**Hand-over after the customer visit: six-wheeled outdoor sensor robot**

The customer is a university robotics group studying parcel delivery on pavements. They need a six-wheeled mobile robot that carries their sensors and a small test load. Volume is five a year.

**Use**
- Load: 10 kg on top, in a box 250 × 200 × 80 mm.
- 6 km/h on paved paths, 15% ramps loaded, and turning on the spot.
- Three hours between charges, on their 36 V chargers.
- At least 50 mm under the body.
- Outdoors all year, in showers but not hosed down.

**Limits**
- 750 mm long, 600 mm wide and 650 mm high, sensors included.
- 50 kg empty, since two people lift it into a van.

**Safety and rough handling**
- It must stay put on the ramp with the power off.
- The stop button must halt it within 1.5 m from full speed on the level, and leave the computers running.
- Crossing a ridge, two wheels may briefly carry everything at 2 g.
- People will grab the top sensor: 200 N sideways must not break anything.

**Equipment to fit**
- One LiDAR, 103.3 mm across and 71.7 mm high, with a 1/4-20 thread and two 4 mm pins 88.9 mm apart. It looks all round and 15° downward, and the load must not block it.
- Two depth cameras, 90 × 25 × 25 mm, and two tracking cameras, 108 × 24.5 × 12.5 mm, facing forward and back.
- Six camera boards, 25 × 24 mm, and eight ultrasonic probes round the body.
- Two computers, 117 × 112 × 51 and 105 × 105 × 65 mm, drawing 130 W together.

**Cost and making**
This is a middle-priced research tool: sensible money, no luxury. We build it in our own small machine and sheet-metal workshop. Five a year will never pay for a mould or die, and one fitter assembles it with hand tools.

The designer's answer:

## What the ramp and the ridge ask

The pieces add up to 45.6 kg, so I size the drive for 46 kg empty and 56 kg with the load. On 170 mm tyres, a 15% ramp with 3% rolling resistance asks 56 × 9.81 × 0.178 = 98 N. Gaining 1 m/s² adds 56 N. If uneven ground leaves only four wheels bearing, each needs 154 × 0.085 / 4 = 3.3 N m.

On a ridge, two wheels carry everything at 2 g: 56 × 9.81 × 2 / 2 = 550 N each.

## Turning on the spot without steered wheels

With axles 208 mm apart and a 447 mm track, steered end wheels would have to swing 43° to turn on the spot. A round-shouldered 170 × 45 mm tyre then reaches about 66 mm from its middle instead of 22.5. That takes 43 mm a side out of the hull, where the axle blocks and converters stand.

So the wheels stay straight and the two sides run at different speeds. The price is scrubbing. With four wheels bearing 137 N each on dry asphalt, a spin asks 0.9 × 137 × 0.68 × 0.085 = 7.1 N m per wheel, for seconds.

Bogies would keep all six wheels loaded, and the height limit leaves room for them. They also add pivots, moving cables and weight. I clamp the axles rigidly and let the motors cover the four-wheel case.

## Six motors inside six wheels

Gear motors inside the hull, say 120 mm long, would take 240 of its 376 mm inside width at every axle. Even at the full 600 mm overall, only 204 mm would remain for battery, drivers and leads. Direct-drive hub motors leave most of the hull free. The chosen motor gives 5 N m rated and 13 N m peak, against 3.3 and 7.1 needed. At 190 rpm the tyre runs at 6.1 km/h.

The stator sits on a fixed hollow axle. The magnets are bonded into a turned aluminium drum, which a cover with six M4 screws closes. The bearings, a 6003 and a 6002, stand 51 mm apart with the tyre's middle between them, so 550 N splits into 345 and 205 N. That is small for bearings with static ratings near 3 kN. Drum and cover each have register and bearing seat in one piece, so the two bearings line up. The solid tyre is stretched on dry, with its bead in a groove.

The axle is stainless 420, turned, hardened and ground where the seal and bearings run. It bends most at the clamp, 37.5 mm from the tyre's middle: 550 × 37.5 = 20.6 N m. Through the section with its bore and flat that is about 65 MPa, far below the 345 MPa at which this steel yields even unhardened. The flat lies under a steel cap with four M8 bolts and takes the motor's reaction torque.

Each hub also holds a spring-applied 2 N m brake. The loaded ramp asks 56 × 9.81 × 0.148 × 0.085 = 6.9 N m. Six brakes give 12, and four still give 8.

## A folded hull under a bolted frame

The hull is one 2 mm steel sheet, laser-cut and folded into a U with two ledges. All its holes are cut in the flat, so the fitter has nothing to mark out. Aluminium would save nearly 4 kg but bend three times as far, and the mass limit allows steel.

A wheel's load acts 57.5 mm outboard of its axle block's middle, which makes 31.6 N m. A flat floor is poor at that, so a 3 mm strut ties each block to the frame rail 134 mm above the floor, with about 240 N.

Above the hull, sawn 20 × 20 profile makes rails, posts and crossbars. They are drilled and tapped square, and screwed end to face without welding.

## Lifting the LiDAR over the load

The load lies behind the mast on the two rear crossbars, strapped to folded steel eyes under four M5 deck screws. Two 25 mm straps cross over the box: the rear eyes stand only 3 mm ahead of its far edge, where a strap laid straight across would slip off. The buckles sit at the box's left side, clear of the LiDAR's beams and the stop button. The box stands 8 mm behind the mast's foot, so that it reaches the middle of the rear crossbar. Its far top corner is then about 296 mm from the centre. A LiDAR standing directly on the roof would have its beams at roof level after 142 mm. On a 135 mm pedestal, the lowest beam passes that corner 94 mm above the roof, clear of the 80 mm box.

The pedestal is screwed through two stringers between the middle crossbars, so the roof carries none of it. A 200 N push to the side makes 41 N m there, about 280 N in each of the two M4 screws that it pulls.

## Shell pieces without moulds

Corners, end panels, nose and pedestal are printed in nylon powder. Camera seats, lamp channels and screw bosses then cost no tooling. Walls are mostly 3 mm, and threads that are undone often get metal inserts. Flat pieces such as roof, side panels and lamp covers are laser-cut. Corner cameras aim 45° outward and side cameras 90°. The depth cameras look straight ahead and behind.

## Power, heat and cables

The bought pack is 36 V and 900 Wh, from fifty 21700 cells of 18 Wh. Six rows of nine and eight by turns take 194 × 115 mm of its 200 × 130 mm case, and the protection board lies on top, which makes it 85 mm high. Sixty 18650 cells would give 640 Wh and only 2.6 h, and eighty would need a wider case, though the front drivers stand 4 mm from the cradle. At 90 A each cell gives 18 A, so I order a type rated for 25 A. Three dual drivers are limited to 24 A each. With 6 A for the converters that makes 78 A, within the pack's 90 A. One contact of the stop button opens the motor contactor and the other drops the brakes, so the computers keep their supply.

An 80 mm fan at the nose blows through a duct to the computers, and a second one draws air out at the tail. At half the fan's free flow of 22 l/s, the computers' 130 W warm the air by 130 / (1.2 × 1005 × 0.011) = 10 K.

Motor leads run through the axles' 9 mm bores to elbow plugs. Most other long leads are tied under the crossbars, along the floor and to the hull's walls. None crosses the opening through which the battery comes out.

## Building it, and opening it again

Wheels are built on the bench, and a mandrel guides the drum past the magnets' pull. Rails, posts and axle blocks go on the hull, then wheels, floor electrics and battery. Lower ends, two equipped trays, the upper shell, the mast with its frame, side panels and roof follow.

For service, 14 screws free the roof, which lifts over the LiDAR once the stop button is unplugged. With its cradle unscrewed, the battery then comes out on end beside the stringers. The end wheels' plugs lie under the trays, so changing one of those motors means lifting a tray first.

## Check against the brief

- **Size:** met as drawn, 674 × 532 × 589 mm over probes, hub caps and LiDAR. With the wheels further apart, the length must be checked again.
- **Mass:** met by adding up the pieces, 45.6 kg. To be confirmed on the scales, since the ballast named below uses up all 50.
- **Load and LiDAR's view:** met for 10 kg in the given box, placed just behind the mast. The two straps come with each robot.
- **Speed, ramp, turning:** met by calculation, also on four wheels. Long spinning on only four wheels would overheat the motors, since it exceeds their rated torque, so a time limit must still be set in the drivers.
- **Three hours:** met by calculation for a new pack on level paths, even with the computers flat out. About 250 W in all gives 900 / 250 = 3.6 h. Three hours take 750 Wh, so a pack that age or frost brings below 83% falls short. Ramps must be added to the sum, and a capacity set at which the pack is changed. To be tested.
- **36 V charging:** met for chargers of 42 V and up to 4 A; the customer must still confirm that theirs are. The three-pin plug that the socket needs comes with each robot, and we fit it to the charger's lead at hand-over. An empty pack takes over six hours at 4 A.
- **Holding on the ramp:** met, 8 N m on four wheels against 6.9.
- **Stopping on the level:** 0.6 m on six wheels and 0.8 m on four, plus the brakes' closing time, for which the limit leaves 0.4 s. Met by calculation.
- **Stop button leaves computers on:** met.
- **Ground clearance:** met, 59.6 mm under the clamp bolts' heads.
- **Ridge at 2 g:** met for the axle; strut, block and floor to be tested.
- **200 N on the LiDAR:** missed, since the empty robot starts to tip at 45.6 × 9.81 × 0.208 / 0.589 = 158 N. Pedestal and inserts are to be tested as well. The outer wheels must stand 514 mm apart, lengthwise and across, with ballast to 50 kg low in a larger hull, whose layout has to be worked out: 50 × 9.81 × 0.257 = 126 N m against 200 × 0.589 = 118. That holds only with the centre of mass within 16 mm of the middle, which the layout must show and a pull prove. The robot is then 599 mm wide, and 674 + 514 − 416 = 772 mm long unless each end loses 11 mm; the loads worked out above rise by 7%, and a spin asks 8 N m per wheel.
- **Showers:** seals, gaskets and floor drains are there, but no protection class is claimed. To be tested.
- **All year:** not shown. Charging and running the pack in frost, and the computers' heat under a black roof in summer sun, have to be worked out before release.
- **Sensors and computers:** met, all fitted.
- **No moulds or dies:** met. The nylon prints are beyond our workshop and must be ordered outside.
- **Hand tools:** missed in one respect: bearings, stator carriers, clinch nuts and standoffs need a press. The workshop presses these before the fitter starts, and puts in each shaft seal ahead of the bearing that shuts it in.
- **Cost:** not costed, so sensible money is unproven until bought units and prints are priced.

The main weakness I accept is the rigid axles. Unpowered down a loaded 15% ramp, the robot stops in about 1.3 m on six wheels once the brakes have closed, but needs about 6 m if only four bear. That is too far among people, so each brake must give 3 N m: four then stop even 60 kg in about 1.5 m. Their fit inside the stators has to be worked out.

The model that follows still has the old wheel spacing, brakes and hull, and lacks the ballast. Wheel spacing and brakes hold up its release, because people could be hurt, and so do the open questions of frost and summer heat.

design.py (build123d, millimetres) builds the pieces and their assembly, and ends with product, the parts list, where each made piece names the folder of its shop programs. Part 1 of 3:

FILE: design.py
"""Six-wheeled outdoor delivery robot: skid steering on six hub motors, with a LiDAR, ten cameras and eight ultrasonic probes.

The nose points to -y, the robot's left to +x. The rear is the front turned half round.
"""

import functools
import math

from build123d import *


# ---- Wheels. Their pieces lie about z, which points outboard from the drum's open face; x is up.
AXLE_PITCH, TYRE_D, TYRE_W, TYRE_SHOULDER = 208, 170, 45, 21
AXLE_Z, WHEEL_X = TYRE_D / 2, 201
DRUM_D, DRUM_L, DRUM_ROUND = 124, 64, 13
CAP_D, CAP_T, CAP_SINK = 96, 2, 1
DRUM_BORE, DRUM_DEEP, DRUM_HOLE = 108, 50, 25
BOSS_D, WELL_D, WELL_DEEP = 44, 100, 10  # bearing bosses and the wells round them
DRIVE_AF, DRIVE_L = 38, 6  # the hexagon on the drum's boss that turns the brake's disc
BEAD_Z, BEAD_DEEP = (15, 41), 3  # the groove for the tyre's bead
COVER_D, COVER_T, SPIGOT_L, COVER_HUB, COVER_BOSS = 130, 4, 6, -8, 9
GROOVE_Z, GROOVE_W, GROOVE_D = 2, 2, 105.6  # for an O-ring 104 x 1.5
COVER_SCREW_R, COVER_SCREWS, COVER_TAP, JACK_AT = 58, 6, 10, 30  # two jacking threads lie between the screws
INNER_BEARING, INNER_BEARING_Z = (17, 35, 10), -1.5  # 6003-2RS, clearance C3
OUTER_BEARING, OUTER_BEARING_Z = (15, 32, 9), DRUM_DEEP  # 6002-2RS, clearance C3
BEARING_PRESS, SHOULDER_BAND = 0.02, 0.05  # the outer rings' seats are N7; the shoulders that set the wave washer's room, plus or minus
SEAL, SEAL_Z, LIP_D = (17, 28, 5), -7, 19  # DIN 3760
AXLE_D, AXLE_BORE, AXLE_END, CLAMP_END, FLAT_AT, FLAT_ROUND = 16, 9, -57, -15, 6.5, 2
COLLAR_D, SEAT_D, SEAT_Z, WAVE_T = 22, 20, 29, 0.95  # the washer goes solid after 0.15
WIRE_SLOT_W, WIRE_SLOT_Z = 8, (10.5, 26.5)
KEY_W, KEY_Z, KEY_FLOOR = 6, (30.5, 42.5), 6.5  # DIN 6885 A
STATOR_D, STATOR_BORE, STATOR_Z, SLOTS, TOOTH_W, YOKE_R = 96, 60, (21, 49), 27, 4, 33
STATOR_PIN, PIN_ANGLE, PIN_Z, PIN_PROUD = (3, 6), 40, 35, 1.2  # clocks a tooth to the middle Hall sensor; under the fourth tooth
COIL_R, COIL_W, COIL_HEAD = (33.5, 45), 7.4, 5.5
POLES, RING_Z, RING_T, AIR_GAP = 30, (16, DRUM_DEEP), 3, 0.5
CARRIER_Z, CARRIER_FLANGE, CARRIER_CUP, WEB_Z, PILOT_L = 14, 64, 46, (SEAT_Z, 41), 2
WEB_HOLE_D, WEB_HOLE_R, WEB_HOLES, NOTCH_W, NOTCH_L = 6, 19.5, 3, 10, 7.5
BRAKE_D, BRAKE_BORE, BRAKE_L, BRAKE_TAP = 58, 30, 16, 5  # inside the stator's bore
DISC_D, DISC_Z = 54, (10, 13)  # from the brake's back
PCB_T, HALL_R, HALL_ARC, HALL_TONGUE = 1.6, (42, 52), 30, (11.7, 17)
HALL_SCREWS, HALL_TAP, HALL_PLUG_R = [(23, 12.5), (23, -12.5)], 6, 19.5
ENCODER_RING = (25, BOSS_D, 1.7)  # 0.5 from its reader; 24 pole pairs of 160 counts give 3840 a turn
PLUG_D, PLUG_L, ELBOW_D, ELBOW_L, ELBOW_ARM = 12.5, 8, 16, 20, (11, 24)  # the motor's socket and its elbow plug
PLAY, PRESS, CLOSE_FIT, LEAD_IN = 0.04, 0.05, 0.01, 0.5  # on diameter; chamfers
TYRE_BORE = 121  # before it is stretched onto the drum

# ---- Hull and frame
HULL_X, HULL_Y, HULL_Z, HULL_T, LEDGE_X, WAIST_Z = 190, 275, 64, 2, 207, 190
FLOOR_Z = HULL_Z + HULL_T
EDGE_BREAK, LEDGE_ROUND = 0.3, 2  # on the cut edges of hull and roof that hands meet, and at the ledges' corners
AXLE_HOLE, GROMMET = 22, (16.2, 26, 1.5)  # bore, flanges and their thickness
DRAIN_D, DRAINS = 5, [(x, y) for x in (-125, 125) for y in (-255, 25, 255)]
WALL_SCREWS = [(way * y, z) for way in (-1, 1) for y, z in ((112, 142), (254, 166))]
TIE_MOUNT, TIE_BASE = (10, 16, 9), (19, 19, 4.5)
BLOCK, CLAMP_CAP, CAP_LEAD_IN = (40, 70, 24), (40, 50, 12), 2.5
BLOCK_X = WHEEL_X + CLAMP_END - BLOCK[0] / 2
CLAMP_BOLTS = [(x, y) for x in (-11, 11) for y in (-15, 15)]  # from under the floor, 10 N m each
BLOCK_SCREWS = [(0, -28), (0, 28)]
STRUT_SCREWS, STRUT_TAP = [(-11, 17), (11, 9)], 11  # in the block's side: outboard, and up from the floor
STRUT_T, STRUT_TOP, STRUT_TAB, STRUT_HOLE = 3, (2, 16), (25, 18), 16
TAB_WASHER_T = 4
PROFILE, SLOT_W, LIP_T, SLOT_DEEP, CORE_D = 20, 6.2, 1.8, 6.1, 4.2  # 20 x 20 profile, slot 6
SIDE_X, SHEET_T, BAND_Z, ROOF_Z = 211.5, 2, WAIST_Z + PROFILE, 380
POST_X, POST_YS = SIDE_X - SHEET_T - PROFILE / 2, (-265, -112, 112, 265)
POST_L, RAIL_L, CROSSBAR_L = ROOF_Z - PROFILE - BAND_Z, 2 * HULL_Y, 414
STRINGER_X, STRINGER_L, POST_TAP = 37, 2 * POST_YS[2] - PROFILE, 18
STRINGER_W, STRINGER_DROP = 16, 4  # square bar; its top lies so far under the crossbars'
CORNER_SCREW_Z, CORNER_BOSS = 302, 12  # each upper corner is screwed to its post
RIM_Z, RIM_SEAL, FOAM_T = ROOF_Z - 2, 4, 3  # the walls' top; 3 mm of foam are squeezed to 2
DECK_SCREWS = [(x, y) for y in POST_YS[1:] for x in (-180, 180)]  # M5 into the crossbars; the rear four are the load's tie-down points
STRAP_EYE, STRAP_EYE_T, STRAP_EYE_W = [(-9, 1), (15, 1), (15, 18)], 2, 37  # its middle line, from the deck screw toward the load
STRAP_SLOT, STRAP_SLOT_Z = (27, 4), 11  # for straps 25 wide
HEAD_BORE, STRIP_HOLE, STRIP_SLEEVE = 9, 5, 24  # for screw heads, and for the blue strip's lead

# ---- Shell: outlines of the front left corner, from the flank to the middle
WALL, FLANGE_T, SEAM, BAND_IN = 3, 4, 0.3, 4
PANEL_T, RIB, RIB_ZS = 4, (4, 12), (230, 280)  # camera panels, and ribs behind the end panels
TONGUE_ROOM = 1  # over the camera panels' tongues, so that the crossbars seat on the posts alone
UPPER = [(SIDE_X, -HULL_Y - SEAM), (SIDE_X, -291), (193, -317), (130, -335), (97, -335)]
END_X, END_Y, RIB_Y = 90, -329, -325
LOWER = [(HULL_X, -HULL_Y - SEAM), (HULL_X, -293), (184, -311), (130, -321), (97, -321), (85, -312)]
NOSE_X, NOSE_Y, CHIN_Z, RAMP_Y, HULL_LEAN = 85, -302, 73, -290, 0.06
VENT, VENT_ROUND, VENT_DEEP, FILTER_T = [(40, 102), (57, 122), (50, 180)], 7, 19, 3
FAN, FAN_T, FAN_Z, FAN_PITCH, GUARD_T = 80, 25, 141, 71.5, 2.5
DUCT_X, DUCT_T, DUCT_EAR_X, DUCT_EAR_Y = 44, 2, 52, -190
DUCT = [(-244, 99), (-230, 103), (-153, 196)]  # its floor, from the front fan up to the computers
TRAY_VENT = (80, 68)  # under the computers
SIDE_SEAM, SIDE_END, SIDE_ROWS = POST_YS[2] - PROFILE / 2, 290.5, (241, 285, 329)
END_SCREW_X, END_ROWS = 94, (247, 294, 341)
ROOF_SCREWS = [(105, -316), (186, -302)]
CORNER_FEET, END_FOOT, PANEL_FOOT_Y = [(120, -292), (160, -290)], (70, -292), 60
LUG_Y, CORNER_LUGS, NOSE_LUG = -265, (105, 170), 60
NOTCH_X, NOTCH_DEEP, NOTCH_Z = 75, 15, 214
UPPER_LIGHT, UPPER_LIGHT_Z, LOWER_LIGHT, LOWER_LIGHT_Z = (34, 166), 295, (30, 112), 131
OPAL_T, LED_DEEP, LED_W, LED_T = 3, 10, 12, 2
STRIP_H, STRIP_T = 14, 3
WINDOW_Z, WINDOW_H, EAR_Y = 344, 28, 25
SPARE_WINDOW, SPARE_WINDOW_AT, CORNER_WINDOW_W, SIDE_WINDOW_W = 27, 50.5, 18, 29
BLIND_T, BLIND_EAR, BLIND_BOSS = 4, 7, 7
CAMERA_AIM, CAMERA_SINK, HOLDER_T = 45, 7, 8
CAMERA_PCB, CAMERA_HOLES = (25, 24, 1), [(x, y) for x in (-10.5, 10.5) for y in (10, -2.5)]  # Raspberry Pi camera V2
RIBBON_SOCKET, RIBBON_WAY = (21, 5.5, 2.5), (18, 20.5)  # for its 16 mm ribbon, which leaves past the board's lower edge
PANE_T, PANE_LAP = 1, 2  # clear panes, flush in the cameras' windows
PROBE_X, PROBE_Z, PROBE_FLANGE, PROBE_FACE, PROBE_HOLE, PROBE_L = 116, 233, 25, 15, 22, 18
DEPTH_CAM, DEPTH_FACE, DEPTH_Z, DEPTH_PITCH = (90, 25, 25), (84, 21), 352, 45  # RealSense D435
TRACK_CAM, TRACK_X, TRACK_Z, TRACK_PITCH = (108, 24.5, 12.5), -6, 322.5, 50  # RealSense T265
LENS_D, LENS_XS = 18, (-22, 42)
BRACKET, BRACKET_Z, BRACKET_PAD = (78, 82, 5), 337, 21
DEPTH_TAP, TRACK_TAP = 3.5, 4.5  # screws go 3 into the D435, the most that it allows, and 3.5 into the T265
DEPTH_SINK, TRACK_SINK = 1.5, 0.5  # behind the panel's face; both cameras are sealed to it with silicone
USB_C, USB_MICRO = (8.3, 2.5, 6.5), (1.85, 12.25, 5.5)  # USB Type-C and USB 3 Micro-B
DEPTH_PORT, TRACK_PORT, USB_GRIP = 17, 7.5, (22, 11)  # the sockets lie in the cameras' ends, so far behind their faces; elbow plugs
BRACKET_SCREWS = [(x, y) for x in (-32, 32) for y in (-35.5, 35.5)]
CONTROLS_Z, SWITCH_X, CHARGE_X = 255, 35, -45  # on the rear panel
ISOLATOR_FLANGE, ISOLATOR_BODY, ISOLATOR_PITCH, STUD_X, STUD_L = (74, 40, 5), (40, 36), 58, 10, 14
STOP_SPOT = (-150, 215)  # on the roof's rear right corner

# ---- Pedestal (height above the roof, half the width across flats) and LiDAR
PEDESTAL = [(0, 60), (11, 60), (112, 43), (121, 47), (121, 52), (135, 52)]
PEDESTAL_SLOT, PEDESTAL_SCOOP = [(13, 22), (7.5, 102)], [(68.5, 24.5), (50, 18)]
PEDESTAL_CORE = (36, 25)
PLATE_LAP, SPIGOT = 10, (9, 1.5)  # the plate laps under the roof; its spigots locate the pedestal and keep water from the screws
MAST_GASKET_W = 3  # so narrow and soft that the roof's middle hardly rises on it
SPIGOT_PLAY = 1  # on diameter, since both pieces are printed
PEDESTAL_SCREWS = [(x, y) for x in (-STRINGER_X, STRINGER_X) for y in (-STRINGER_X, STRINGER_X)]
LIDAR_D, LIDAR_H, LIDAR_WINDOW, LIDAR_PINS, LIDAR_TAP = 103.3, 71.7, (20, 56), 88.9, 7.1  # Velodyne VLP-16
WASHER, NYLON_WASHER = (6.4, 12, 1.6), (5.3, 10, 1)  # ISO 7089, and under the deck screws
LIDAR_Z = ROOF_Z + SHEET_T + PEDESTAL[-1][0]
GLAND_Y, GNSS_Y = -18, 12

# ---- Electrics: width, length and height of each case, its fixing holes and its sockets
TRAY_X, TRAY_Y, TRAY_L, TRAY_LIP, EAR_X, EAR_SPAN = 186, 188, 128, 18, 208, (132, 244)  # they lift out between the crossbars
TRAY_SCREW_YS, TRAY_Z = (147, 230), BAND_Z + SHEET_T
BASE_T, SOCKET_H, CASE_TAP, DAMPER_H, STANDOFF_L = 3, 6, 7, 8, 8
PAD_T, PAD_FREE = 3.5, 5  # squeezed and as cut
CRADLE_T, CRADLE_W, CRADLE_FOOT, TAB_W, TAB_L = 1.5, 130, 20, 40, 20
CASES = {
    "Battery": ((200, 130, 85), [], {"plus": (-79, 52), "minus": (-91, 52), "charge": (-85, 32)}),
    "Wheel driver": ((97, 130, 31), [(x, y) for x in (-40, 40) for y in (-70, 70)],
                     {"A": (0, -43), "B": (0, 43), "plus": (-22, -8), "minus": (-22, 8), "bus in": (24, 8), "bus out": (24, -8),
                      "brake in": (24, 22), "brake out": (24, -22)}),
    "Brake chopper": ((56, 80, 28), [(0, -46), (0, 46)], {"plus": (14, -8), "minus": (14, 8)}),
    "Converter": ((64, 74, 32), [(0, -43), (0, 43)], {"in": (0, 26), "out 1": (-20, -26), "out 2": (0, -26), "out 3": (20, -26)}),
    "Small converter": ((40, 46, 20), [(0, -29), (0, 29)], {"in": (0, -14), "out": (0, 14)}),
    "Contactor": ((44, 44, 50), [(0, -28), (0, 28)], {"in": (-12, 0), "out": (12, 0), "coil": (0, 13)}),
    "Main computer": ((117, 112, 51), [(x, y) for x in (-47.5, 47.5) for y in (-45, 45)],
                      {"power": (48, 56), "net": (30, 56), "hub": (13, 56), "depth 1": (-10, 56), "board": (-29, 56), "depth 2": (-48, 56)}),
    "Image computer": ((105, 105, 65), [(x, y) for x in (-43, 43) for y in (-43, 43)], {"power": (35, 52.5), "net": (5, 52.5), "cameras": (-30, 52.5)}),
    "Camera adapter": ((60, 110, 14), [(0, -30), (0, 30)], {**{k: (0, 14 * k - 45) for k in range(6)}, "out": (0, 44)}),
    "USB hub": ((34, 110, 18), [(0, -30), (0, 30)], {"gnss": (0, -44), "track 1": (0, -22), "track 2": (0, 0), "up": (0, 22), "power": (0, 44)}),
    "Fuse box": ((70, 120, 26), [(0, -35), (0, 35)],
                 {"plus": (-18, 32), "minus": (18, 32), "drive": (-24, -50), "return 1": (-8, -50), "return 2": (8, -50), "return 3": (24, -50),
                  "19 V": (-26, -20), "12 V": (-26, 0), "5 V": (26, -20), "sense": (26, 0), "charge out": (-26, 16), "charge in": (26, 16)}),
    "Network switch": ((90, 56, 24), [(-30, 0), (30, 0)], {"main": (-30, -14), "image": (-10, -14), "lidar": (10, 14), "power": (30, -14)}),
    "LiDAR interface": ((90, 56, 28), [(-30, 0), (30, 0)], {"sensor": (-30, 14), "net": (10, 14), "power": (32, 0)}),
}
BOARD, BOARD_Y = (140, 96), 180
BOARD_HOLES = [(x, y) for x in (-65, 65) for y in (-43, 43)]
BOARD_ROW = {"face probe": 15, "corner probe": 29.5, "lower light": 42, "upper light": 52}
BOARD_PLUGS = {  # corners are numbered front left, front right, rear right, rear left
    **{f"{what} {k + 1}": (sx * x, sy * 42) for what, x in BOARD_ROW.items() for k, (sx, sy) in enumerate([(1, -1), (-1, -1), (-1, 1), (1, 1)])},
    "fan 1": (0, -42), "fan 2": (0, 42), "strip 1": (64, -31), "supply": (64, -18), "switch": (64, -5), "lidar": (64, 7), "charger": (64, 26),
    "strip 2": (-64, -31), "coil": (-64, -17), "brakes": (-64, -4), "sense": (-64, 7), "stop": (-64, 24), "bus": (-36, -28), "usb": (12, -24)}

CLEAR = {3: 3.4, 4: 4.5, 5: 5.5, 6: 6.6, 8: 9}  # clearance holes
CUT = Mode.SUBTRACT


# ---------------------------------------------------------------- features that the pieces share
def slab(x, y, z, mode=Mode.ADD, on=Plane.XY):
    """A box between limits."""
    with Locations(on.location * Pos(sum(x) / 2, sum(y) / 2, sum(z) / 2)):
        Box(*(abs(b - a) for a, b in (x, y, z)), mode=mode)


def pins(d, z, spots=((0, 0),), mode=Mode.ADD, on=Plane.XY):
    """Cylinders between two heights."""
    with Locations(*[on.location * Pos(x, y, sum(z) / 2) for x, y in spots]):
        Cylinder(d / 2, abs(z[1] - z[0]), mode=mode)


def holes(d, z, spots=((0, 0),), on=Plane.XY):
    pins(d, z, spots, CUT, on)


def span(size):
    return -size / 2, size / 2


def polar(radius, count, start=0):
    return [(radius * math.cos(a := math.radians(start + 360 * k / count)), radius * math.sin(a)) for k in range(count)]


def outline(points, on=Plane.XY, rounds=None):
    """A polygon; rounds gives the radius of each corner that has one."""
    with BuildSketch(on) as sketch:
        with BuildLine():
            Polyline(*points, close=True)
        make_face()
        for k, radius in (rounds or {}).items():
            fillet(sketch.vertices().sort_by_distance((*points[k], 0))[0], radius)
    return sketch.sketch


def rounded(width, height, radius, on=Plane.XY):
    with BuildSketch(on) as sketch:
        SlotOverall(width, height) if 2 * radius >= height else RectangleRounded(width, height, radius)
    return sketch.sketch


def turned(profile, rounds=None):
    revolve(outline(profile, Plane.XZ, rounds), Axis.Z)


def inset(points, by):
    """An open polyline moved to its right, with mitred corners."""
    ways = [(Vector(b) - Vector(a)).normalized() for a, b in zip(points, points[1:])]
    normals = [Vector(w.Y, -w.X) for w in (ways[0], *ways, ways[-1])]
    moved = [Vector(p) + (m + n) * (by / (1 + m.dot(n))) for p, m, n in zip(points, normals, normals[1:])]
    return [(p.X, p.Y) for p in moved]


def folded(middle, t, on):
    """The section of a sheet along its middle line, bent to an inside radius of one thickness."""
    rounds, last = {}, 2 * len(middle) - 1
    for k in range(1, len(middle) - 1):
        a, b, c = map(Vector, middle[k - 1:k + 2])
        left = (b - a).cross(c - b).Z > 0
        rounds[k], rounds[last - k] = (2 * t, t) if left else (t, 2 * t)
    return outline(inset(middle, t / 2) + inset(middle, -t / 2)[::-1], on, rounds)


def both_sides(half):
    return half + [(-x, y) for x, y in half[::-1]]


def facing(point, normal, up=(0, 0, 1)):
    """A plane on a wall: z out of it, y up."""
    return Plane(origin=point, x_dir=Vector(up).cross(Vector(normal)), z_dir=normal)


def facet(a, b, along, z, lean=0.0):
    """A plane on the facet of the front left corner that runs from a to b, so far from a."""
    way, up = (Vector(b) - Vector(a)).normalized(), Vector(0, -lean, 1).normalized()
    return facing(Vector(*a, z) + way * along + Vector(0, lean * (WAIST_Z - z), 0), way.cross(up).normalized(), up)


def ring(bore, outside, width, edge=0.0):
    with BuildPart() as part:
        pins(outside, (0, width))
        holes(bore, (0, width))
        if edge:
            chamfer(part.edges().filter_by(GeomType.CIRCLE), edge)
    return part.part


# ---------------------------------------------------------------- hub motor
COLLAR_Z = INNER_BEARING_Z + INNER_BEARING[2]
JOURNAL_Z, AXLE_TIP = OUTER_BEARING_Z - WAVE_T, OUTER_BEARING_Z + OUTER_BEARING[2]
# The outer rings turn with the load and are tight. Both inner rings slide, so that no press goes through the balls and the wave washer preloads them.
AXLE_SEATS = (AXLE_D - PLAY, INNER_BEARING[0] - CLOSE_FIT, SEAT_D + PRESS, OUTER_BEARING[0] - CLOSE_FIT)
COVER_SEAT, DRUM_SEAT = (INNER_BEARING[1] - BEARING_PRESS) / 2, (OUTER_BEARING[1] - BEARING_PRESS) / 2


def axle_profile(stock=0.0):
    """The outside from the clamped end to the tip; stock is left on the shank and the three seats for grinding. The lead-ins rise 1 in 4."""
    shank, inner, seat, outer = (d / 2 + stock for d in AXLE_SEATS)
    collar, nose, c = COLLAR_D / 2, SEAT_D / 2 - 0.3, LEAD_IN
    return [(shank - c - stock, AXLE_END), (shank, AXLE_END + c + stock), (shank, CLAMP_END), (inner, CLAMP_END + 4 * (inner - shank)), (inner, COLLAR_Z), (collar - c, COLLAR_Z),
            (collar, COLLAR_Z + c), (collar, SEAT_Z), (seat, SEAT_Z), (seat, JOURNAL_Z - 4 * (seat - nose)), (nose, JOURNAL_Z), (outer, JOURNAL_Z),
            (outer, AXLE_TIP - c - stock), (outer - c - stock, AXLE_TIP)]


def make_axle():
    with BuildPart() as part:
        turned([(AXLE_BORE / 2, AXLE_END), *axle_profile(), (AXLE_BORE / 2, AXLE_TIP)])
        flat = [(FLAT_AT, AXLE_END), (FLAT_AT, CLAMP_END), (COLLAR_D, CLAMP_END), (COLLAR_D, AXLE_END)]
        extrude(outline(flat, Plane.XZ, {1: FLAT_ROUND}), amount=COLLAR_D, both=True, mode=CUT)
        with BuildSketch(Plane.YZ):  # the wires leave the bore here
            with Locations((0, sum(WIRE_SLOT_Z) / 2)):
                SlotOverall(WIRE_SLOT_Z[1] - WIRE_SLOT_Z[0], WIRE_SLOT_W, rotation=90)
        extrude(amount=COLLAR_D, both=True, mode=CUT)
        extrude(key_outline(KEY_W - CLOSE_FIT), amount=KEY_W, mode=CUT)  # P9
    return part.part


def key_outline(width):
    with BuildSketch(Plane.YZ.offset(KEY_FLOOR)) as sketch:
        with Locations((0, sum(KEY_Z) / 2)):
            SlotOverall(KEY_Z[1] - KEY_Z[0], width, rotation=90)
    return sketch.sketch


def make_key():
    with BuildPart() as part:
        extrude(key_outline(KEY_W), amount=KEY_W)
    return part.part


KEYWAY_TO = KEY_FLOOR + KEY_W + 0.3
STATOR_SEAT, PILOT_R, PILOT_Z = (STATOR_BORE - PLAY) / 2, (BRAKE_BORE - PLAY) / 2, WEB_Z[1] + PILOT_L
CARRIER_OUTSIDE = [(CARRIER_FLANGE / 2 - LEAD_IN, CARRIER_Z), (CARRIER_FLANGE / 2, CARRIER_Z + LEAD_IN), (CARRIER_FLANGE / 2, STATOR_Z[0]),
                   (STATOR_SEAT, STATOR_Z[0]), (STATOR_SEAT, WEB_Z[1] - LEAD_IN), (STATOR_SEAT - LEAD_IN, WEB_Z[1]),
                   (PILOT_R, WEB_Z[1]), (PILOT_R, PILOT_Z - LEAD_IN), (PILOT_R - LEAD_IN, PILOT_Z)]
CARRIER_INSIDE = [(SEAT_D / 2, PILOT_Z), (SEAT_D / 2, WEB_Z[0] + LEAD_IN), (SEAT_D / 2 + LEAD_IN, WEB_Z[0]), (CARRIER_CUP / 2, WEB_Z[0]), (CARRIER_CUP / 2, CARRIER_Z)]
BRAKE_SCREWS = polar(WEB_HOLE_R, WEB_HOLES, 180 / WEB_HOLES)
PIN_ON = facing((*polar(STATOR_BORE / 2, 1, PIN_ANGLE)[0], PIN_Z), (*polar(1, 1, PIN_ANGLE)[0], 0))
PIN_DEEP = STATOR_PIN[1] - PIN_PROUD


def make_stator_carrier():
    with BuildPart() as part:
        turned(CARRIER_OUTSIDE + CARRIER_INSIDE)
        slab((0, KEYWAY_TO), span(KEY_W), (WEB_Z[0], PILOT_Z), CUT)
        holes(WEB_HOLE_D, WEB_Z, polar(WEB_HOLE_R, WEB_HOLES))  # the brake's lead takes the first
        holes(CLEAR[3], WEB_Z, BRAKE_SCREWS)
        holes(STATOR_PIN[0], (-PIN_DEEP, 0), on=PIN_ON)
        slab((-CARRIER_FLANGE, 0), span(NOTCH_W), (CARRIER_Z, CARRIER_Z + NOTCH_L), CUT)  # for the phase wires
        holes(3, (CARRIER_Z, CARRIER_Z + HALL_TAP), HALL_SCREWS)
        holes(2.5, (CARRIER_Z, CARRIER_Z + HALL_TAP + 2), HALL_SCREWS)
    return part.part


PLATE_Z, BRAKE_ROOM = DISC_Z[1] + 0.1, BOSS_D + 2


def make_brake():
    """Magnet, springs, armature and spacer, as one body. z = 0 is its back; it is drawn released."""
    bore, outside, boss, room = BRAKE_BORE / 2, BRAKE_D / 2, BRAKE_ROOM / 2, DISC_D / 2 + 0.3
    face, armature = DRUM_DEEP - WEB_Z[1] - 0.5, DISC_Z[0] - 0.1
    with BuildPart() as part:
        turned([(bore + LEAD_IN, 0), (outside, 0), (outside, PLATE_Z), (room, PLATE_Z), (room, armature), (boss, armature), (boss, face), (bore, face), (bore, LEAD_IN)])
        holes(3, (0, BRAKE_TAP), BRAKE_SCREWS)
    return part.part


def make_brake_plate():
    """The counter plate that the springs press the disc against. The screws that come with it are left out"""
    return ring(BRAKE_ROOM, BRAKE_D, BRAKE_L - PLATE_Z)


def make_brake_disc():
    with BuildPart() as part:
        with BuildSketch(Plane.XY.offset(DISC_Z[0])):
            Circle(DISC_D / 2)
            RegularPolygon(DRIVE_AF / 2 + 0.1, 6, major_radius=False, mode=CUT)
        extrude(amount=DISC_Z[1] - DISC_Z[0])
        chamfer(part.edges().filter_by(GeomType.LINE).group_by(Axis.Z)[-1], 0.8)
    return part.part


def make_stator():
    with BuildPart() as part:
        with BuildSketch(Plane.XY.offset(STATOR_Z[0])):
            Circle(STATOR_D / 2)
            Circle(STATOR_D / 2 - 2, mode=CUT)
            with PolarLocations(STATOR_D / 2 - 1, SLOTS, start_angle=180 / SLOTS):
                Rectangle(4, 2.2, mode=CUT)  # slot openings
            Circle(YOKE_R)
            with PolarLocations((YOKE_R + STATOR_D / 2 - 2) / 2, SLOTS):
                Rectangle(STATOR_D / 2 - YOKE_R, TOOTH_W)
            Circle(STATOR_BORE / 2, mode=CUT)
        extrude(amount=STATOR_Z[1] - STATOR_Z[0])
        chamfer(part.edges().filter_by(GeomType.CIRCLE).filter_by(lambda e: e.radius < YOKE_R - 1), LEAD_IN)
        slab(span(STATOR_PIN[0] + PLAY), [z - PIN_Z for z in STATOR_Z], (-1, PIN_PROUD + 0.3), CUT, PIN_ON)  # keyway
    return part.part


def make_winding():
    stack = STATOR_Z[1] - STATOR_Z[0]
    with BuildPart() as coil:
        with BuildSketch(Plane.YZ.offset(COIL_R[0])):
            with Locations((0, sum(STATOR_Z) / 2)):
                SlotOverall(stack + 2 * COIL_HEAD, COIL_W, rotation=90)
                Rectangle(TOOTH_W, stack, mode=CUT)
        extrude(amount=COIL_R[1] - COIL_R[0])
    with BuildPart() as part:
        with PolarLocations(0, SLOTS):
            add(coil.part)
        with Locations((0, 0, STATOR_Z[0] - COIL_HEAD + 1)):
            add(ring(2 * COIL_R[0] - 2, 2 * COIL_R[0] + 3, 3))  # the links between the coils
    return part.part


def make_magnet_ring():
    iron, face = DRUM_BORE / 2 - RING_T, STATOR_D / 2 + AIR_GAP
    with BuildPart() as part:
        with BuildSketch(Plane.XY.offset(RING_Z[0])):
            Circle((DRUM_BORE - PLAY) / 2)
            Circle(iron, mode=CUT)
            with PolarLocations((face + iron + 1) / 2, POLES):
                Rectangle(iron + 1 - face, 9.4)
        extrude(amount=RING_Z[1] - RING_Z[0])
        chamfer(part.edges().filter_by(GeomType.CIRCLE).filter_by(lambda e: e.radius > iron + 1), LEAD_IN)
    return part.part


CAP_SEAT = CAP_D / 2 + 0.3
BEAD = [(DRUM_D / 2, BEAD_Z[0]), (DRUM_D / 2 - BEAD_DEEP, BEAD_Z[0]), (DRUM_D / 2 - BEAD_DEEP, BEAD_Z[1]), (DRUM_D / 2, BEAD_Z[1])]
DRUM_OUTSIDE = [(DRUM_D / 2 - LEAD_IN, 0), (DRUM_D / 2, LEAD_IN), (DRUM_D / 2, DRUM_L), (CAP_SEAT, DRUM_L), (CAP_SEAT, DRUM_L - CAP_SINK), (DRUM_HOLE / 2, DRUM_L - CAP_SINK)]
DRUM_INSIDE = [(DRUM_HOLE / 2, AXLE_TIP), (DRUM_SEAT, AXLE_TIP), (DRUM_SEAT, DRUM_DEEP + LEAD_IN), (DRUM_SEAT + LEAD_IN, DRUM_DEEP),
               (DRUM_BORE / 2, DRUM_DEEP), (DRUM_BORE / 2, 1), (DRUM_BORE / 2 + 0.4, 0)]


def make_drum():
    with BuildPart() as part:
        turned(DRUM_OUTSIDE + DRUM_INSIDE, {2: DRUM_ROUND})
        revolve(outline(BEAD, Plane.XZ), Axis.Z, mode=CUT)
        with Locations((0, 0, DRUM_DEEP)):
            add(ring(BOSS_D, WELL_D, WELL_DEEP), mode=CUT)
        with BuildSketch(Plane.XY.offset(DRUM_DEEP)):
            Circle(BOSS_D / 2 + 1)
            RegularPolygon(DRIVE_AF / 2, 6, major_radius=False, mode=CUT)
        extrude(amount=DRIVE_L, mode=CUT)
        holes(4, (0, COVER_TAP), polar(COVER_SCREW_R, COVER_SCREWS))
        holes(3.3, (0, COVER_TAP + 3), polar(COVER_SCREW_R, COVER_SCREWS))
    return part.part


SPIGOT_R = (DRUM_BORE - PLAY) / 2
COVER_BACK = [(LIP_D / 2, COVER_HUB), (BOSS_D / 2 - 1, COVER_HUB), (BOSS_D / 2, COVER_HUB + 1), (BOSS_D / 2, -COVER_T), (COVER_D / 2 - LEAD_IN, -COVER_T), (COVER_D / 2, LEAD_IN - COVER_T)]
COVER_FRONT = [(COVER_D / 2, 0), (SPIGOT_R, 0), (SPIGOT_R, SPIGOT_L - LEAD_IN), (SPIGOT_R - LEAD_IN, SPIGOT_L), (BOSS_D / 2, SPIGOT_L), (BOSS_D / 2, COVER_BOSS)]
COVER_BORE = [(COVER_SEAT + LEAD_IN, COVER_BOSS), (COVER_SEAT, COVER_BOSS - LEAD_IN), (COVER_SEAT, INNER_BEARING_Z),
              (SEAL[1] / 2 + LEAD_IN, INNER_BEARING_Z), (SEAL[1] / 2, INNER_BEARING_Z - LEAD_IN), (SEAL[1] / 2, SEAL_Z), (LIP_D / 2, SEAL_Z)]


def make_motor_cover():
    with BuildPart() as part:
        turned(COVER_BACK + COVER_FRONT + COVER_BORE)
        with Locations((0, 0, GROOVE_Z)):
            add(ring(GROOVE_D, COVER_D, GROOVE_W), mode=CUT)
        add(ring(BOSS_D, WELL_D, SPIGOT_L), mode=CUT)
        holes(CLEAR[4], (-COVER_T, 0), polar(COVER_SCREW_R, COVER_SCREWS))
        holes(4, (-COVER_T, 0), polar(COVER_SCREW_R, 2, JACK_AT))
    return part.part


def make_hall_board():
    """The bare board: an arc under the magnets' ends for the Hall sensors, and a tongue for the encoder's reader."""
    with BuildPart() as part:
        with BuildSketch() as sketch:
            Circle(HALL_R[1])
            Circle(HALL_R[0], mode=CUT)
            reach = 2 * HALL_R[1] * math.tan(math.radians(HALL_ARC))
            Polygon((0, 0), (2 * HALL_R[1], -reach), (2 * HALL_R[1], reach), align=None, mode=Mode.INTERSECT)
            with Locations((HALL_TONGUE[0], 0)):
                Rectangle(HALL_R[0] + 2 - HALL_TONGUE[0], 2 * HALL_TONGUE[1], align=(Align.MIN, Align.CENTER))
            fillet(sketch.vertices().filter_by(lambda v: abs(v.Y) > 1), 1.5)
        extrude(amount=PCB_T)
        holes(3.2, (0, PCB_T), HALL_SCREWS)
    return part.part


def make_tyre():
    bore, bead, (low, high) = TYRE_BORE / 2, TYRE_BORE / 2 - BEAD_DEEP, BEAD_Z
    with BuildPart() as part:
        turned([(bore, 0), (TYRE_D / 2, 0), (TYRE_D / 2, TYRE_W), (bore, TYRE_W), (bore, high), (bead, high - 0.5), (bead, low + 0.5), (bore, low)],
               {1: TYRE_SHOULDER, 2: TYRE_SHOULDER})
    return part.part


def make_hub_cap():
    with BuildPart() as part:
        pins(CAP_D, (0, CAP_T))
    return part.part


def make_bearing_ring(sizes, inner):
    bore, outside, width = sizes
    split = bore + 0.32 * (outside - bore)
    return ring(bore, split, width, 0.3) if inner else ring(split + 0.6, outside, width, 0.3)


def make_lip_seal():
    bore, outside, width = SEAL[0] / 2, SEAL[1] / 2 + 0.15, SEAL[2]  # its rubber case is oversize
    with BuildPart() as part:
        turned([(bore + 1, 0), (outside - 0.4, 0), (outside, 0.4), (outside, width), (outside - 1.2, width), (outside - 1.2, 1.2),
                (bore + 2, 1.2), (bore + 2, 4), (bore + 0.6, 4), (bore, 3.2), (bore, 2.8)])
    return part.part


def make_o_ring():
    with BuildPart() as part:
        Torus(GROOVE_D / 2 + 0.7, 0.7)  # as stretched into its groove
    return part.part


def make_motor_socket():
    with BuildPart() as part:
        pins(PLUG_D, (-PLUG_L, 0))
        pins(AXLE_BORE - PLAY, (0, 6))
        slab((PLUG_D / 2 - 1, PLUG_D), span(2), (-PLUG_L, -2), CUT)  # keyway
    return part.part


ELBOW_Z = ELBOW_ARM[0] / 2 + 0.5 - ELBOW_L


def make_motor_plug():
    """Its lead leaves upward, so that it needs only 20 mm before the axle, and 8 more to be pulled."""
    with BuildPart() as part:
        pins(ELBOW_D, (-ELBOW_L, -0.5))
        pins(ELBOW_ARM[0], (0, ELBOW_ARM[1]), [(0, ELBOW_Z)], on=Plane.YZ)
        holes(PLUG_D - CLOSE_FIT, (-PLUG_L, 0))
        slab((PLUG_D / 2 - 0.9, PLUG_D / 2 + 1), span(1.8), (-PLUG_L, -2.5))  # key
    return part.part


def make_axle_grommet():
    """z = 0 is the outside of the hull."""
    bore, flange, neck, t = GROMMET[0] / 2, GROMMET[1] / 2, AXLE_HOLE / 2, GROMMET[2]
    with BuildPart() as part:
        turned([(bore, -HULL_T - t), (flange - 1, -HULL_T - t), (flange, -HULL_T), (neck, -HULL_T), (neck, 0), (flange, 0), (flange - 1, t), (bore, t)])
    return part.part


def make_axle_block():
    width, length, height = BLOCK
    with BuildPart() as part:
        slab(span(width), span(length), (0, height))
        holes(AXLE_D, span(width), [(0, AXLE_Z - FLOOR_Z)], Plane.YZ)
        holes(CLEAR[8], (0, height), CLAMP_BOLTS)
        holes(6, (0, height), BLOCK_SCREWS)
        holes(6, (-length / 2, STRUT_TAP - length / 2), STRUT_SCREWS, Plane.XZ)
        holes(5, (-length / 2, STRUT_TAP + 2.5 - length / 2), STRUT_SCREWS, Plane.XZ)
    return part.part


def make_axle_clamp():
    with BuildPart() as part:
        slab(span(CLAMP_CAP[0]), span(CLAMP_CAP[1]), (0, CLAMP_CAP[2]))
        chamfer(part.edges().filter_by(Axis.Y).group_by(Axis.Z)[0], CAP_LEAD_IN)  # a returning axle lifts the loosened cap
        holes(8, (0, CLAMP_CAP[2]), CLAMP_BOLTS)
    return part.part


RAIL_X, RAIL_UP = POST_X - PROFILE / 2 - BLOCK_X, WAIST_Z + PROFILE / 2 - FLOOR_Z  # the rail's inner slot, from the block
TAB_YS = [RAIL_UP + y for y in span(STRUT_TAB[1])]
STRUT_WEB = [(-BLOCK[0] / 2, 1), (BLOCK[0] / 2, 1), (BLOCK[0] / 2, BLOCK[2]), (STRUT_TOP[1], TAB_YS[0]), (STRUT_TOP[1], TAB_YS[1]),
             (STRUT_TOP[0], TAB_YS[1]), (-BLOCK[0] / 2, BLOCK[2])]


def make_wheel_strut():
    """Carries a wheel's tilting moment from its block up to the rail, so that the floor needn't bend. x is outboard, y up."""
    tab_x = RAIL_X - STRUT_T / 2
    with BuildPart() as part:
        extrude(outline(STRUT_WEB), amount=STRUT_T, dir=(0, 0, 1))
        tab = folded([(STRUT_TOP[1], STRUT_T / 2), (tab_x, STRUT_T / 2), (tab_x, STRUT_TAB[0])], STRUT_T, Plane.XZ.offset(-TAB_YS[0]))
        extrude(tab, amount=STRUT_TAB[1], dir=(0, 1, 0))
        holes(CLEAR[6], (0, STRUT_T), STRUT_SCREWS)
        holes(CLEAR[6], (RAIL_X - STRUT_T, RAIL_X), [(RAIL_UP, STRUT_HOLE)], Plane.YZ)  # wide, for the hull's two bends
    return part.part


def make_tab_washer():
    """Holds a strut's tab flat up to its bend."""
    with BuildPart() as part:
        extrude(rounded(STRUT_TAB[1], STRUT_TAB[1], 1), amount=TAB_WASHER_T)
        holes(CLEAR[5], (0, TAB_WASHER_T))
    return part.part


# ---------------------------------------------------------------- where the units stand
ENDS = [Rot(0, 0, 0), Rot(0, 0, 180)]  # front and rear; also left and right
AXLES = [(side, y) for y in (-AXLE_PITCH, 0, AXLE_PITCH) for side in (1, -1)]
WHEELS = [Plane(origin=(side * WHEEL_X, y, AXLE_Z), x_dir=(0, 0, 1), z_dir=(side, 0, 0)).location for side, y in AXLES]
BLOCKS = [Pos(side * BLOCK_X, y, FLOOR_Z) * ENDS[side < 0] for side, y in AXLES]
ON_FLOOR = {  # name: its case and the places of its copies
    "Wheel driver": ("Wheel driver", [Pos(55, -165, FLOOR_Z), Pos(-55, -165, FLOOR_Z), Pos(0, AXLE_PITCH, FLOOR_Z) * Rot(0, 0, 90)]),
    "Converter 19 V": ("Converter", [Pos(-149, -104, FLOOR_Z)]),
    "Converter 12 V": ("Converter", [Pos(149, 104, FLOOR_Z) * Rot(0, 0, 180)]),
    "Converter 5 V": ("Small converter", [Pos(149, -104, FLOOR_Z) * Rot(0, 0, 180)]),
    "Contactor": ("Contactor", [Pos(-149, 115, FLOOR_Z)]),
    "Brake chopper": ("Brake chopper", [Pos(0, 121, FLOOR_Z) * Rot(0, 0, 90)]),
}
ON_TRAYS = {  # name: x, y, and the height of its dampers
    "Main computer": (75, -190, DAMPER_H), "Image computer": (-50, -190, DAMPER_H), "Camera adapter": (-152, -180, 0), "USB hub": (162, -180, 0),
    "Fuse box": (-135, 188, 0), "Network switch": (132, 156, 0), "LiDAR interface": (132, 220, 0)}
BATTERY = CASES["Battery"][0]
CRADLE_LEG = BATTERY[1] / 2 + 0.5 + CRADLE_T / 2
CRADLE_SCREWS = [(x, y * (CRADLE_LEG + 13)) for x in (-56, 56) for y in (-1, 1)]  # a driver reaches them beside the stringers
UNIT_SCREWS = [tuple((place * Pos(*spot)).position)[:2] for case, places in ON_FLOOR.values() for place in places for spot in CASES[case][1]]
CLINCH_SPOTS = UNIT_SCREWS + CRADLE_SCREWS
LUGS = [[(side * x, LUG_Y) for x in CORNER_LUGS] for side in (1, -1)] + [[(-NOSE_LUG, LUG_Y), (NOSE_LUG, LUG_Y)]]
LUG_SPOTS = [(way * x, way * y) for way in (1, -1) for pair in LUGS for x, y in pair]
BLOCK_SPOTS, CLAMP_SPOTS = ([(side * BLOCK_X + dx, y + dy) for side, y in AXLES for dx, dy in spots] for spots in (BLOCK_SCREWS, CLAMP_BOLTS))
POST_SPOTS = [(side * POST_X, y) for side in (1, -1) for y in POST_YS]


# ---------------------------------------------------------------- hull and frame
HULL_SECTION = both_sides([(HULL_X - HULL_T / 2, HULL_Z + HULL_T / 2), (HULL_X - HULL_T / 2, WAIST_Z - HULL_T / 2), (LEDGE_X, WAIST_Z - HULL_T / 2)])
HULL_SECTION = HULL_SECTION[3:] + HULL_SECTION[:3]
FLOOR_HOLES = {5.4: CLINCH_SPOTS, CLEAR[4]: LUG_SPOTS, CLEAR[6]: BLOCK_SPOTS, CLEAR[8]: CLAMP_SPOTS, DRAIN_D: DRAINS}
WALL_HOLES = {AXLE_HOLE: [(y, AXLE_Z) for y in (-AXLE_PITCH, 0, AXLE_PITCH)], CLEAR[4]: WALL_SCREWS}


def make_hull():
    with BuildPart() as part:
        extrude(folded(HULL_SECTION, HULL_T, Plane.XZ), amount=HULL_Y, both=True)
        fillet(part.edges().filter_by(Axis.Z).filter_by(lambda e: abs(e.center().X) > LEDGE_X - LEDGE_ROUND), LEDGE_ROUND)
        for d, spots in FLOOR_HOLES.items():
            holes(d, (HULL_Z, FLOOR_Z), spots)
        holes(CLEAR[5], (WAIST_Z - HULL_T, WAIST_Z), POST_SPOTS)
        for d, spots in WALL_HOLES.items():
            holes(d, span(2 * HULL_X), spots, Plane.YZ)
    return part.part


def profile_outline():
    """The 20 x 20 section with its four slots."""
    face, floor = PROFILE / 2, PROFILE / 2 - SLOT_DEEP
    half = [(2.8, floor), (5.5, floor + 2.7), (5.5, face - LIP_T), (SLOT_W / 2, face - LIP_T), (SLOT_W / 2, face), (face - 0.6, face)]
    side = [(x, y) for x, y in half[::-1]] + [(-x, y) for x, y in half]
    return [(x * c - y * s, x * s + y * c) for c, s in ((1, 0), (0, 1), (-1, 0), (0, -1)) for x, y in side]


def profile_bar(length, tapped=False):
    """A length of profile about z, centred; tapped M5 in both ends, if asked."""
    extrude(outline(profile_outline()), amount=length / 2, both=True)
    holes(CORE_D, span(length))
    for end in (-1, 1) if tapped else ():
        holes(5, (end * length / 2, end * (length / 2 - POST_TAP)))


POST_HOLES = [way * (CORNER_SCREW_Z - BAND_Z - POST_L / 2) for way in (-1, 1)]  # it fits either way up
STRINGER_YS = (PROFILE / 2 - STRINGER_DROP - STRINGER_W, PROFILE / 2 - STRINGER_DROP)


def make_post():
    with BuildPart() as part:
        profile_bar(POST_L, tapped=True)
        holes(CLEAR[5], span(PROFILE), [(0, z) for z in POST_HOLES], Plane.XZ)
    return part.part


def make_stringer():
    """z is the axis of its threads, y is up."""
    with BuildPart() as part:
        slab(span(STRINGER_W), STRINGER_YS, span(STRINGER_L))
        for end in (-1, 1):
            holes(5, (end * STRINGER_L / 2, end * (STRINGER_L / 2 - POST_TAP)))
            holes(CORE_D, (end * STRINGER_L / 2, end * (STRINGER_L / 2 - POST_TAP - 4)))
        holes(CLEAR[4], span(PROFILE), [(0, -STRINGER_X), (0, STRINGER_X)], Plane.XZ)
    return part.part


def make_rail():
    with BuildPart() as part:
        profile_bar(RAIL_L)
        holes(CLEAR[5], span(PROFILE), [(0, y) for y in POST_YS], Plane.XZ)
        holes(STRIP_HOLE, span(PROFILE), on=Plane.YZ)
    return part.part


def make_crossbar():
    with BuildPart() as part:
        profile_bar(CROSSBAR_L)
        holes(CLEAR[5], span(PROFILE), [(0, -POST_X), (0, POST_X)], Plane.XZ)
        holes(HEAD_BORE, (-PROFILE / 2, SLOT_DEEP - PROFILE / 2), [(0, -POST_X), (0, POST_X)], Plane.XZ)
        holes(CLEAR[5], span(PROFILE), [(0, -STRINGER_X), (0, STRINGER_X)], Plane.YZ)
        holes(HEAD_BORE, (PROFILE / 2 - SLOT_DEEP, PROFILE / 2), [(0, -STRINGER_X), (0, STRINGER_X)], Plane.YZ)
    return part.part


def make_slot_nut(d):
    """z = 0 is the profile's face; the slot runs along y."""
    with BuildPart() as part:
        extrude(outline(both_sides([(2.9, -5.5), (5, -3.2), (5, -LIP_T), (2.9, -LIP_T), (2.9, -0.4)]), Plane.XZ), amount=5, both=True)
        holes(d, (-5.5, 0))
    return part.part


DUCT_EARS = [(-DUCT_EAR_X, DUCT_EAR_Y), (DUCT_EAR_X, DUCT_EAR_Y)]


def tray_holes(end):
    """Holes of the front (-1) or rear (1) tray, about its own middle."""
    units = [(x + dx, y + dy - end * TRAY_Y) for name, (x, y, _) in ON_TRAYS.items() if y * end > 0 for dx, dy in CASES[name][1]]
    ears = [(side * POST_X, end * (y - TRAY_Y)) for side in (1, -1) for y in TRAY_SCREW_YS]
    pressed = [(x, y + BOARD_Y - TRAY_Y) for x, y in BOARD_HOLES] if end > 0 else [(x, y + TRAY_Y) for x, y in DUCT_EARS]
    return {CLEAR[3]: units + ears, 4.2: pressed}


def tray_vent():
    return rounded(*TRAY_VENT, 5, Plane((0, DUCT_EAR_Y + TRAY_Y, 0)))


TRAY_SECTION = [(-TRAY_L / 2 + SHEET_T / 2, SHEET_T - TRAY_LIP), (-TRAY_L / 2 + SHEET_T / 2, SHEET_T / 2),
                (TRAY_L / 2 - SHEET_T / 2, SHEET_T / 2), (TRAY_L / 2 - SHEET_T / 2, SHEET_T - TRAY_LIP)]


def tray(end):
    with BuildPart() as part:
        extrude(folded(TRAY_SECTION, SHEET_T, Plane.YZ), amount=TRAY_X, both=True)
        slab(span(2 * EAR_X), [end * (y - TRAY_Y) for y in EAR_SPAN], (0, SHEET_T))
        for d, spots in tray_holes(end).items():
            holes(d, (0, SHEET_T), spots)
        if end < 0:
            extrude(tray_vent(), amount=SHEET_T, mode=CUT)
    return part.part


def make_computer_tray():
    return tray(-1)


def make_control_tray():
    return tray(1)


def make_air_duct():
    """Hangs under the computer tray, and turns the front fan's air up through the tray's vent."""
    (front, low), (back, _), hood, mouth = DUCT[0], DUCT[-1], FAN_Z + FAN / 2 + 1, FAN_T - HULL_Y
    with BuildPart() as part:
        extrude(outline([*DUCT, (back, BAND_Z), (front, BAND_Z)], Plane.YZ), amount=DUCT_X, both=True)
        slab(span(2 * DUCT_X), (mouth, front), (low, hood + DUCT_T))  # cheeks and hood behind the fan
        room = [(mouth, low), (front, low), (front, low + DUCT_T), *inset([*DUCT, (back, BAND_Z)], -DUCT_T)[1:],
                (front + DUCT_T, BAND_Z), (front + DUCT_T, hood), (mouth, hood)]
        extrude(outline(room, Plane.YZ), amount=DUCT_X - DUCT_T, both=True, mode=CUT)
        for x, y in DUCT_EARS:
            slab((math.copysign(DUCT_X - 1, x), x), (y - 6, y + 6), (BAND_Z - WALL, BAND_Z))
        pins(12, (BAND_Z - WALL, BAND_Z), DUCT_EARS)
        holes(CLEAR[3], (BAND_Z - WALL, BAND_Z), DUCT_EARS)
    return part.part


CRADLE_TOP, CRADLE_TAB = PAD_T + BATTERY[2] + CRADLE_T / 2, BATTERY[0] / 2 + 0.5 + CRADLE_T / 2
CRADLE_SECTION = [(-CRADLE_LEG - CRADLE_FOOT, CRADLE_T / 2), (-CRADLE_LEG, CRADLE_T / 2), (-CRADLE_LEG, CRADLE_TOP),
                  (CRADLE_LEG, CRADLE_TOP), (CRADLE_LEG, CRADLE_T / 2), (CRADLE_LEG + CRADLE_FOOT, CRADLE_T / 2)]
TAB_SECTION = [(-CRADLE_TAB, CRADLE_TOP - TAB_L), (-CRADLE_TAB, CRADLE_TOP), (CRADLE_TAB, CRADLE_TOP), (CRADLE_TAB, CRADLE_TOP - TAB_L)]

def make_battery_cradle():
    with BuildPart() as part:
        extrude(folded(CRADLE_SECTION, CRADLE_T, Plane.YZ), amount=CRADLE_W / 2, both=True)
        extrude(folded(TAB_SECTION, CRADLE_T, Plane.XZ), amount=TAB_W / 2, both=True)
        holes(CLEAR[4], (0, CRADLE_T), CRADLE_SCREWS)
    return part.part


def make_battery_pad():
    with BuildPart() as part:
        extrude(rounded(BATTERY[0] - 10, BATTERY[1] - 10, 5), amount=PAD_FREE)
    return part.part


# ---------------------------------------------------------------- shell
UPPER_LIGHT_ON = facet(UPPER[3], UPPER[2], UPPER_LIGHT[0] / 2 + 0.5, UPPER_LIGHT_Z)
LOWER_LIGHT_ON = facet(LOWER[3], LOWER[2], LOWER_LIGHT[0] / 2 + 1, LOWER_LIGHT_Z, HULL_LEAN)
DIAGONAL = math.dist(UPPER[1], UPPER[2])
PROBES_ON = [facing((PROBE_X, UPPER[3][1], PROBE_Z), (0, -1, 0)), facet(UPPER[2], UPPER[1], DIAGONAL / 2, PROBE_Z)]
CORNER_WINDOW_ON = facet(UPPER[2], UPPER[1], DIAGONAL / 2, WINDOW_Z)
CORNER_CAMERA_ON = facing(CORNER_WINDOW_ON.origin, (math.sin(math.radians(CAMERA_AIM)), -math.cos(math.radians(CAMERA_AIM)), 0))
SPARE_WINDOW_ON = facet(UPPER[3], UPPER[2], SPARE_WINDOW_AT, WINDOW_Z)
SIDE_CAMERA_ON = facing((SIDE_X, 0, WINDOW_Z), (1, 0, 0))
EARS = [(0, -EAR_Y), (0, EAR_Y)]
TONGUE = (POST_X - SLOT_W / 2 + SEAM, POST_X + SLOT_W / 2 - SEAM)
OPEN_Y = -HULL_Y - SEAM


def light_box(on, size):
    """The rebate for an opal bar, and the channel for its LED strip behind it."""
    width, height = size
    slab(span(width + 4), span(height), (-LED_DEEP - WALL, -1.5), on=on)
    slab(span(width + 2 * SEAM), span(height + 2 * SEAM), (-OPAL_T, 1), CUT, on)
    slab(span(width - 7), span(height - 8), (-LED_DEEP, 0), CUT, on)
    holes(5, (-LED_DEEP - WALL - 1, 0), on=on)


def pane_rebate(on, width):
    slab(span(width + 2 * (PANE_LAP + SEAM)), span(WINDOW_H + 2 * (PANE_LAP + SEAM)), (-PANE_T, 1), CUT, on)


def upper_plan(z, by=0.0):
    return inset(UPPER, by + BAND_IN * max(0, BAND_Z - z) / (BAND_Z - WAIST_Z))


@functools.cache
def make_upper_corner():
    with BuildPart() as part:
        skin = lambda z, back: outline([*upper_plan(z)[:-1], (UPPER[4][0], UPPER[4][1] + back), (END_X, END_Y + back), (END_X, OPEN_Y)], Plane.XY.offset(z))
        loft([skin(WAIST_Z, BAND_IN), skin(BAND_Z, 0), skin(RIM_Z, 0)], ruled=True)
        rib = END_SCREW_X + 7
        room = lambda z: outline([(upper_plan(z, WALL)[0][0], -HULL_Y), *upper_plan(z, WALL)[1:4], (rib, upper_plan(z, WALL)[3][1]),
                                  (rib, RIB_Y + (BAND_IN if z < BAND_Z else 0)), (END_X - 1, RIB_Y + (BAND_IN if z < BAND_Z else 0)), (END_X - 1, -HULL_Y)], Plane.XY.offset(z))
        loft([room(WAIST_Z + FLANGE_T), room(BAND_Z), room(ROOF_Z + 1)], ruled=True, mode=CUT)
        # the side panel lies in a rebate; a tongue enters the post's slot
        slab((SIDE_X - SHEET_T - WALL, SIDE_X - SHEET_T), (UPPER[1][1] - 1, OPEN_Y), (BAND_Z, RIM_Z))
        slab((TONGUE[0], SIDE_X - SHEET_T), (OPEN_Y - WALL, OPEN_Y), (BAND_Z, RIM_Z))
        slab(TONGUE, (OPEN_Y, OPEN_Y + WALL), (BAND_Z + 5, BAND_Z + POST_L - 5))
        slab((SIDE_X - SHEET_T, SIDE_X), (-SIDE_END - SEAM, -HULL_Y), (BAND_Z, ROOF_Z), CUT)
        # a boss for the screw through the post
        boss = [CORNER_SCREW_Z + z for z in span(CORNER_BOSS)]
        slab((POST_X - CORNER_BOSS / 2, SIDE_X - SHEET_T), (-HULL_Y - CORNER_BOSS, -HULL_Y), boss)
        slab(TONGUE, (-HULL_Y, WALL - HULL_Y), boss, CUT)
        holes(6, (HULL_Y, HULL_Y + CORNER_BOSS - 2), [(POST_X, CORNER_SCREW_Z)], Plane.XZ)
        light_box(UPPER_LIGHT_ON, UPPER_LIGHT)
        slab(span(UPPER_LIGHT[0] + 2 * SEAM), (0, UPPER_LIGHT[1]), (-OPAL_T, 1), CUT, UPPER_LIGHT_ON)
        # bosses for the roof's screws
        for (x, y), wall_y in zip(ROOF_SCREWS, (UPPER[3][1] + 2, UPPER[2][1] + 1)):
            slab((x - 4.5, x + 4.5), (wall_y, y), (ROOF_Z - 8, RIM_Z))
        pins(9, (ROOF_Z - 8, ROOF_Z), ROOF_SCREWS)
        holes(4, (ROOF_Z - 8, ROOF_Z), ROOF_SCREWS)
        # the camera's seat, and a spare window beside it
        on = CORNER_CAMERA_ON
        for _, y in EARS:
            slab(span(10), (y - 5, y + 5), (-CAMERA_SINK, -2), on=on)
        slab(span(CAMERA_PCB[0] + 1), span(WINDOW_H), (-CAMERA_SINK - HOLDER_T - 1, 2.5 - CAMERA_SINK), CUT, on)
        slab(span(CORNER_WINDOW_W), span(WINDOW_H), (-CAMERA_SINK, 3), CUT, on)
        pane_rebate(CORNER_WINDOW_ON, CORNER_WINDOW_W)
        holes(CLEAR[3], (-CAMERA_SINK, 2), EARS, on)
        holes(6, (WALL - CAMERA_SINK, 2), EARS, on)
        slab(span(SPARE_WINDOW), span(WINDOW_H), (-WALL - 1, 1), CUT, SPARE_WINDOW_ON)
        holes(CLEAR[3], (-WALL - 1, 1), EARS, SPARE_WINDOW_ON)
        for on in PROBES_ON:
            holes(PROBE_HOLE, (-PROBE_L, 1), on=on)
        # screws to the end panel and to the lower corner
        rows = [(END_SCREW_X, z) for z in END_ROWS]
        holes(CLEAR[3], (-RIB_Y, -END_Y), rows, Plane.XZ)
        holes(6, (-END_Y, -UPPER[4][1]), rows, Plane.XZ)
        holes(CLEAR[4], (WAIST_Z, WAIST_Z + FLANGE_T), CORNER_FEET)
    return part.part


def make_upper_corner_mirrored():
    with BuildPart() as part:
        add(mirror(make_upper_corner(), Plane.YZ, mode=Mode.PRIVATE))
    return part.part


def lower_plan(z, by=0.0, open_y=OPEN_Y):
    points = inset([*LOWER, (NOSE_X, OPEN_Y)], by)
    return outline([(points[0][0], open_y), *[(x, y + HULL_LEAN * (WAIST_Z - z)) for x, y in points[1:-1]], (points[-1][0], open_y)], Plane.XY.offset(z))


def chin_and_lugs(lugs, bosses):
    """The underside's ramp, the lugs that lie on the hull's floor, and the bosses for the piece above."""
    extrude(outline([(OPEN_Y, HULL_Z), (RAMP_Y, CHIN_Z), (UPPER[3][1], CHIN_Z), (UPPER[3][1], HULL_Z - 1), (OPEN_Y, HULL_Z - 1)], Plane.YZ), amount=SIDE_X, both=True, mode=CUT)
    for x, y in lugs:
        slab((x - 8, x + 8), (OPEN_Y - 2, y), (FLOOR_Z, CHIN_Z + WALL))
    pins(16, (FLOOR_Z, CHIN_Z + WALL), lugs)
    holes(5, (FLOOR_Z, CHIN_Z + WALL), lugs)
    pins(11, (WAIST_Z - 10, WAIST_Z), bosses)
    holes(5, (WAIST_Z - 10, WAIST_Z), bosses)


@functools.cache
def make_lower_corner():
    with BuildPart() as part:
        loft([lower_plan(HULL_Z), lower_plan(WAIST_Z)], ruled=True)
        loft([lower_plan(z, WALL, -HULL_Y) for z in (CHIN_Z + WALL, WAIST_Z - FLANGE_T)], ruled=True, mode=CUT)
        light_box(LOWER_LIGHT_ON, LOWER_LIGHT)
        chin_and_lugs(LUGS[0], CORNER_FEET)
    return part.part


def make_lower_corner_mirrored():
    with BuildPart() as part:
        add(mirror(make_lower_corner(), Plane.YZ, mode=Mode.PRIVATE))
    return part.part


def vent_outline(y, by=0.0):
    """The opening in the nose, larger by so much."""
    with BuildSketch(Plane.XZ.offset(-y)) as sketch:
        Polygon(*both_sides(VENT), align=None)
        fillet(sketch.vertices(), VENT_ROUND)
        if by:
            offset(amount=by)
    return sketch.sketch


END_FEET = [END_FOOT, (-END_FOOT[0], END_FOOT[1])]
FAN_ON = facing((0, OPEN_Y, FAN_Z), (0, 1, 0))
FAN_SCREWS = [(x, y) for x in span(FAN_PITCH) for y in span(FAN_PITCH)]
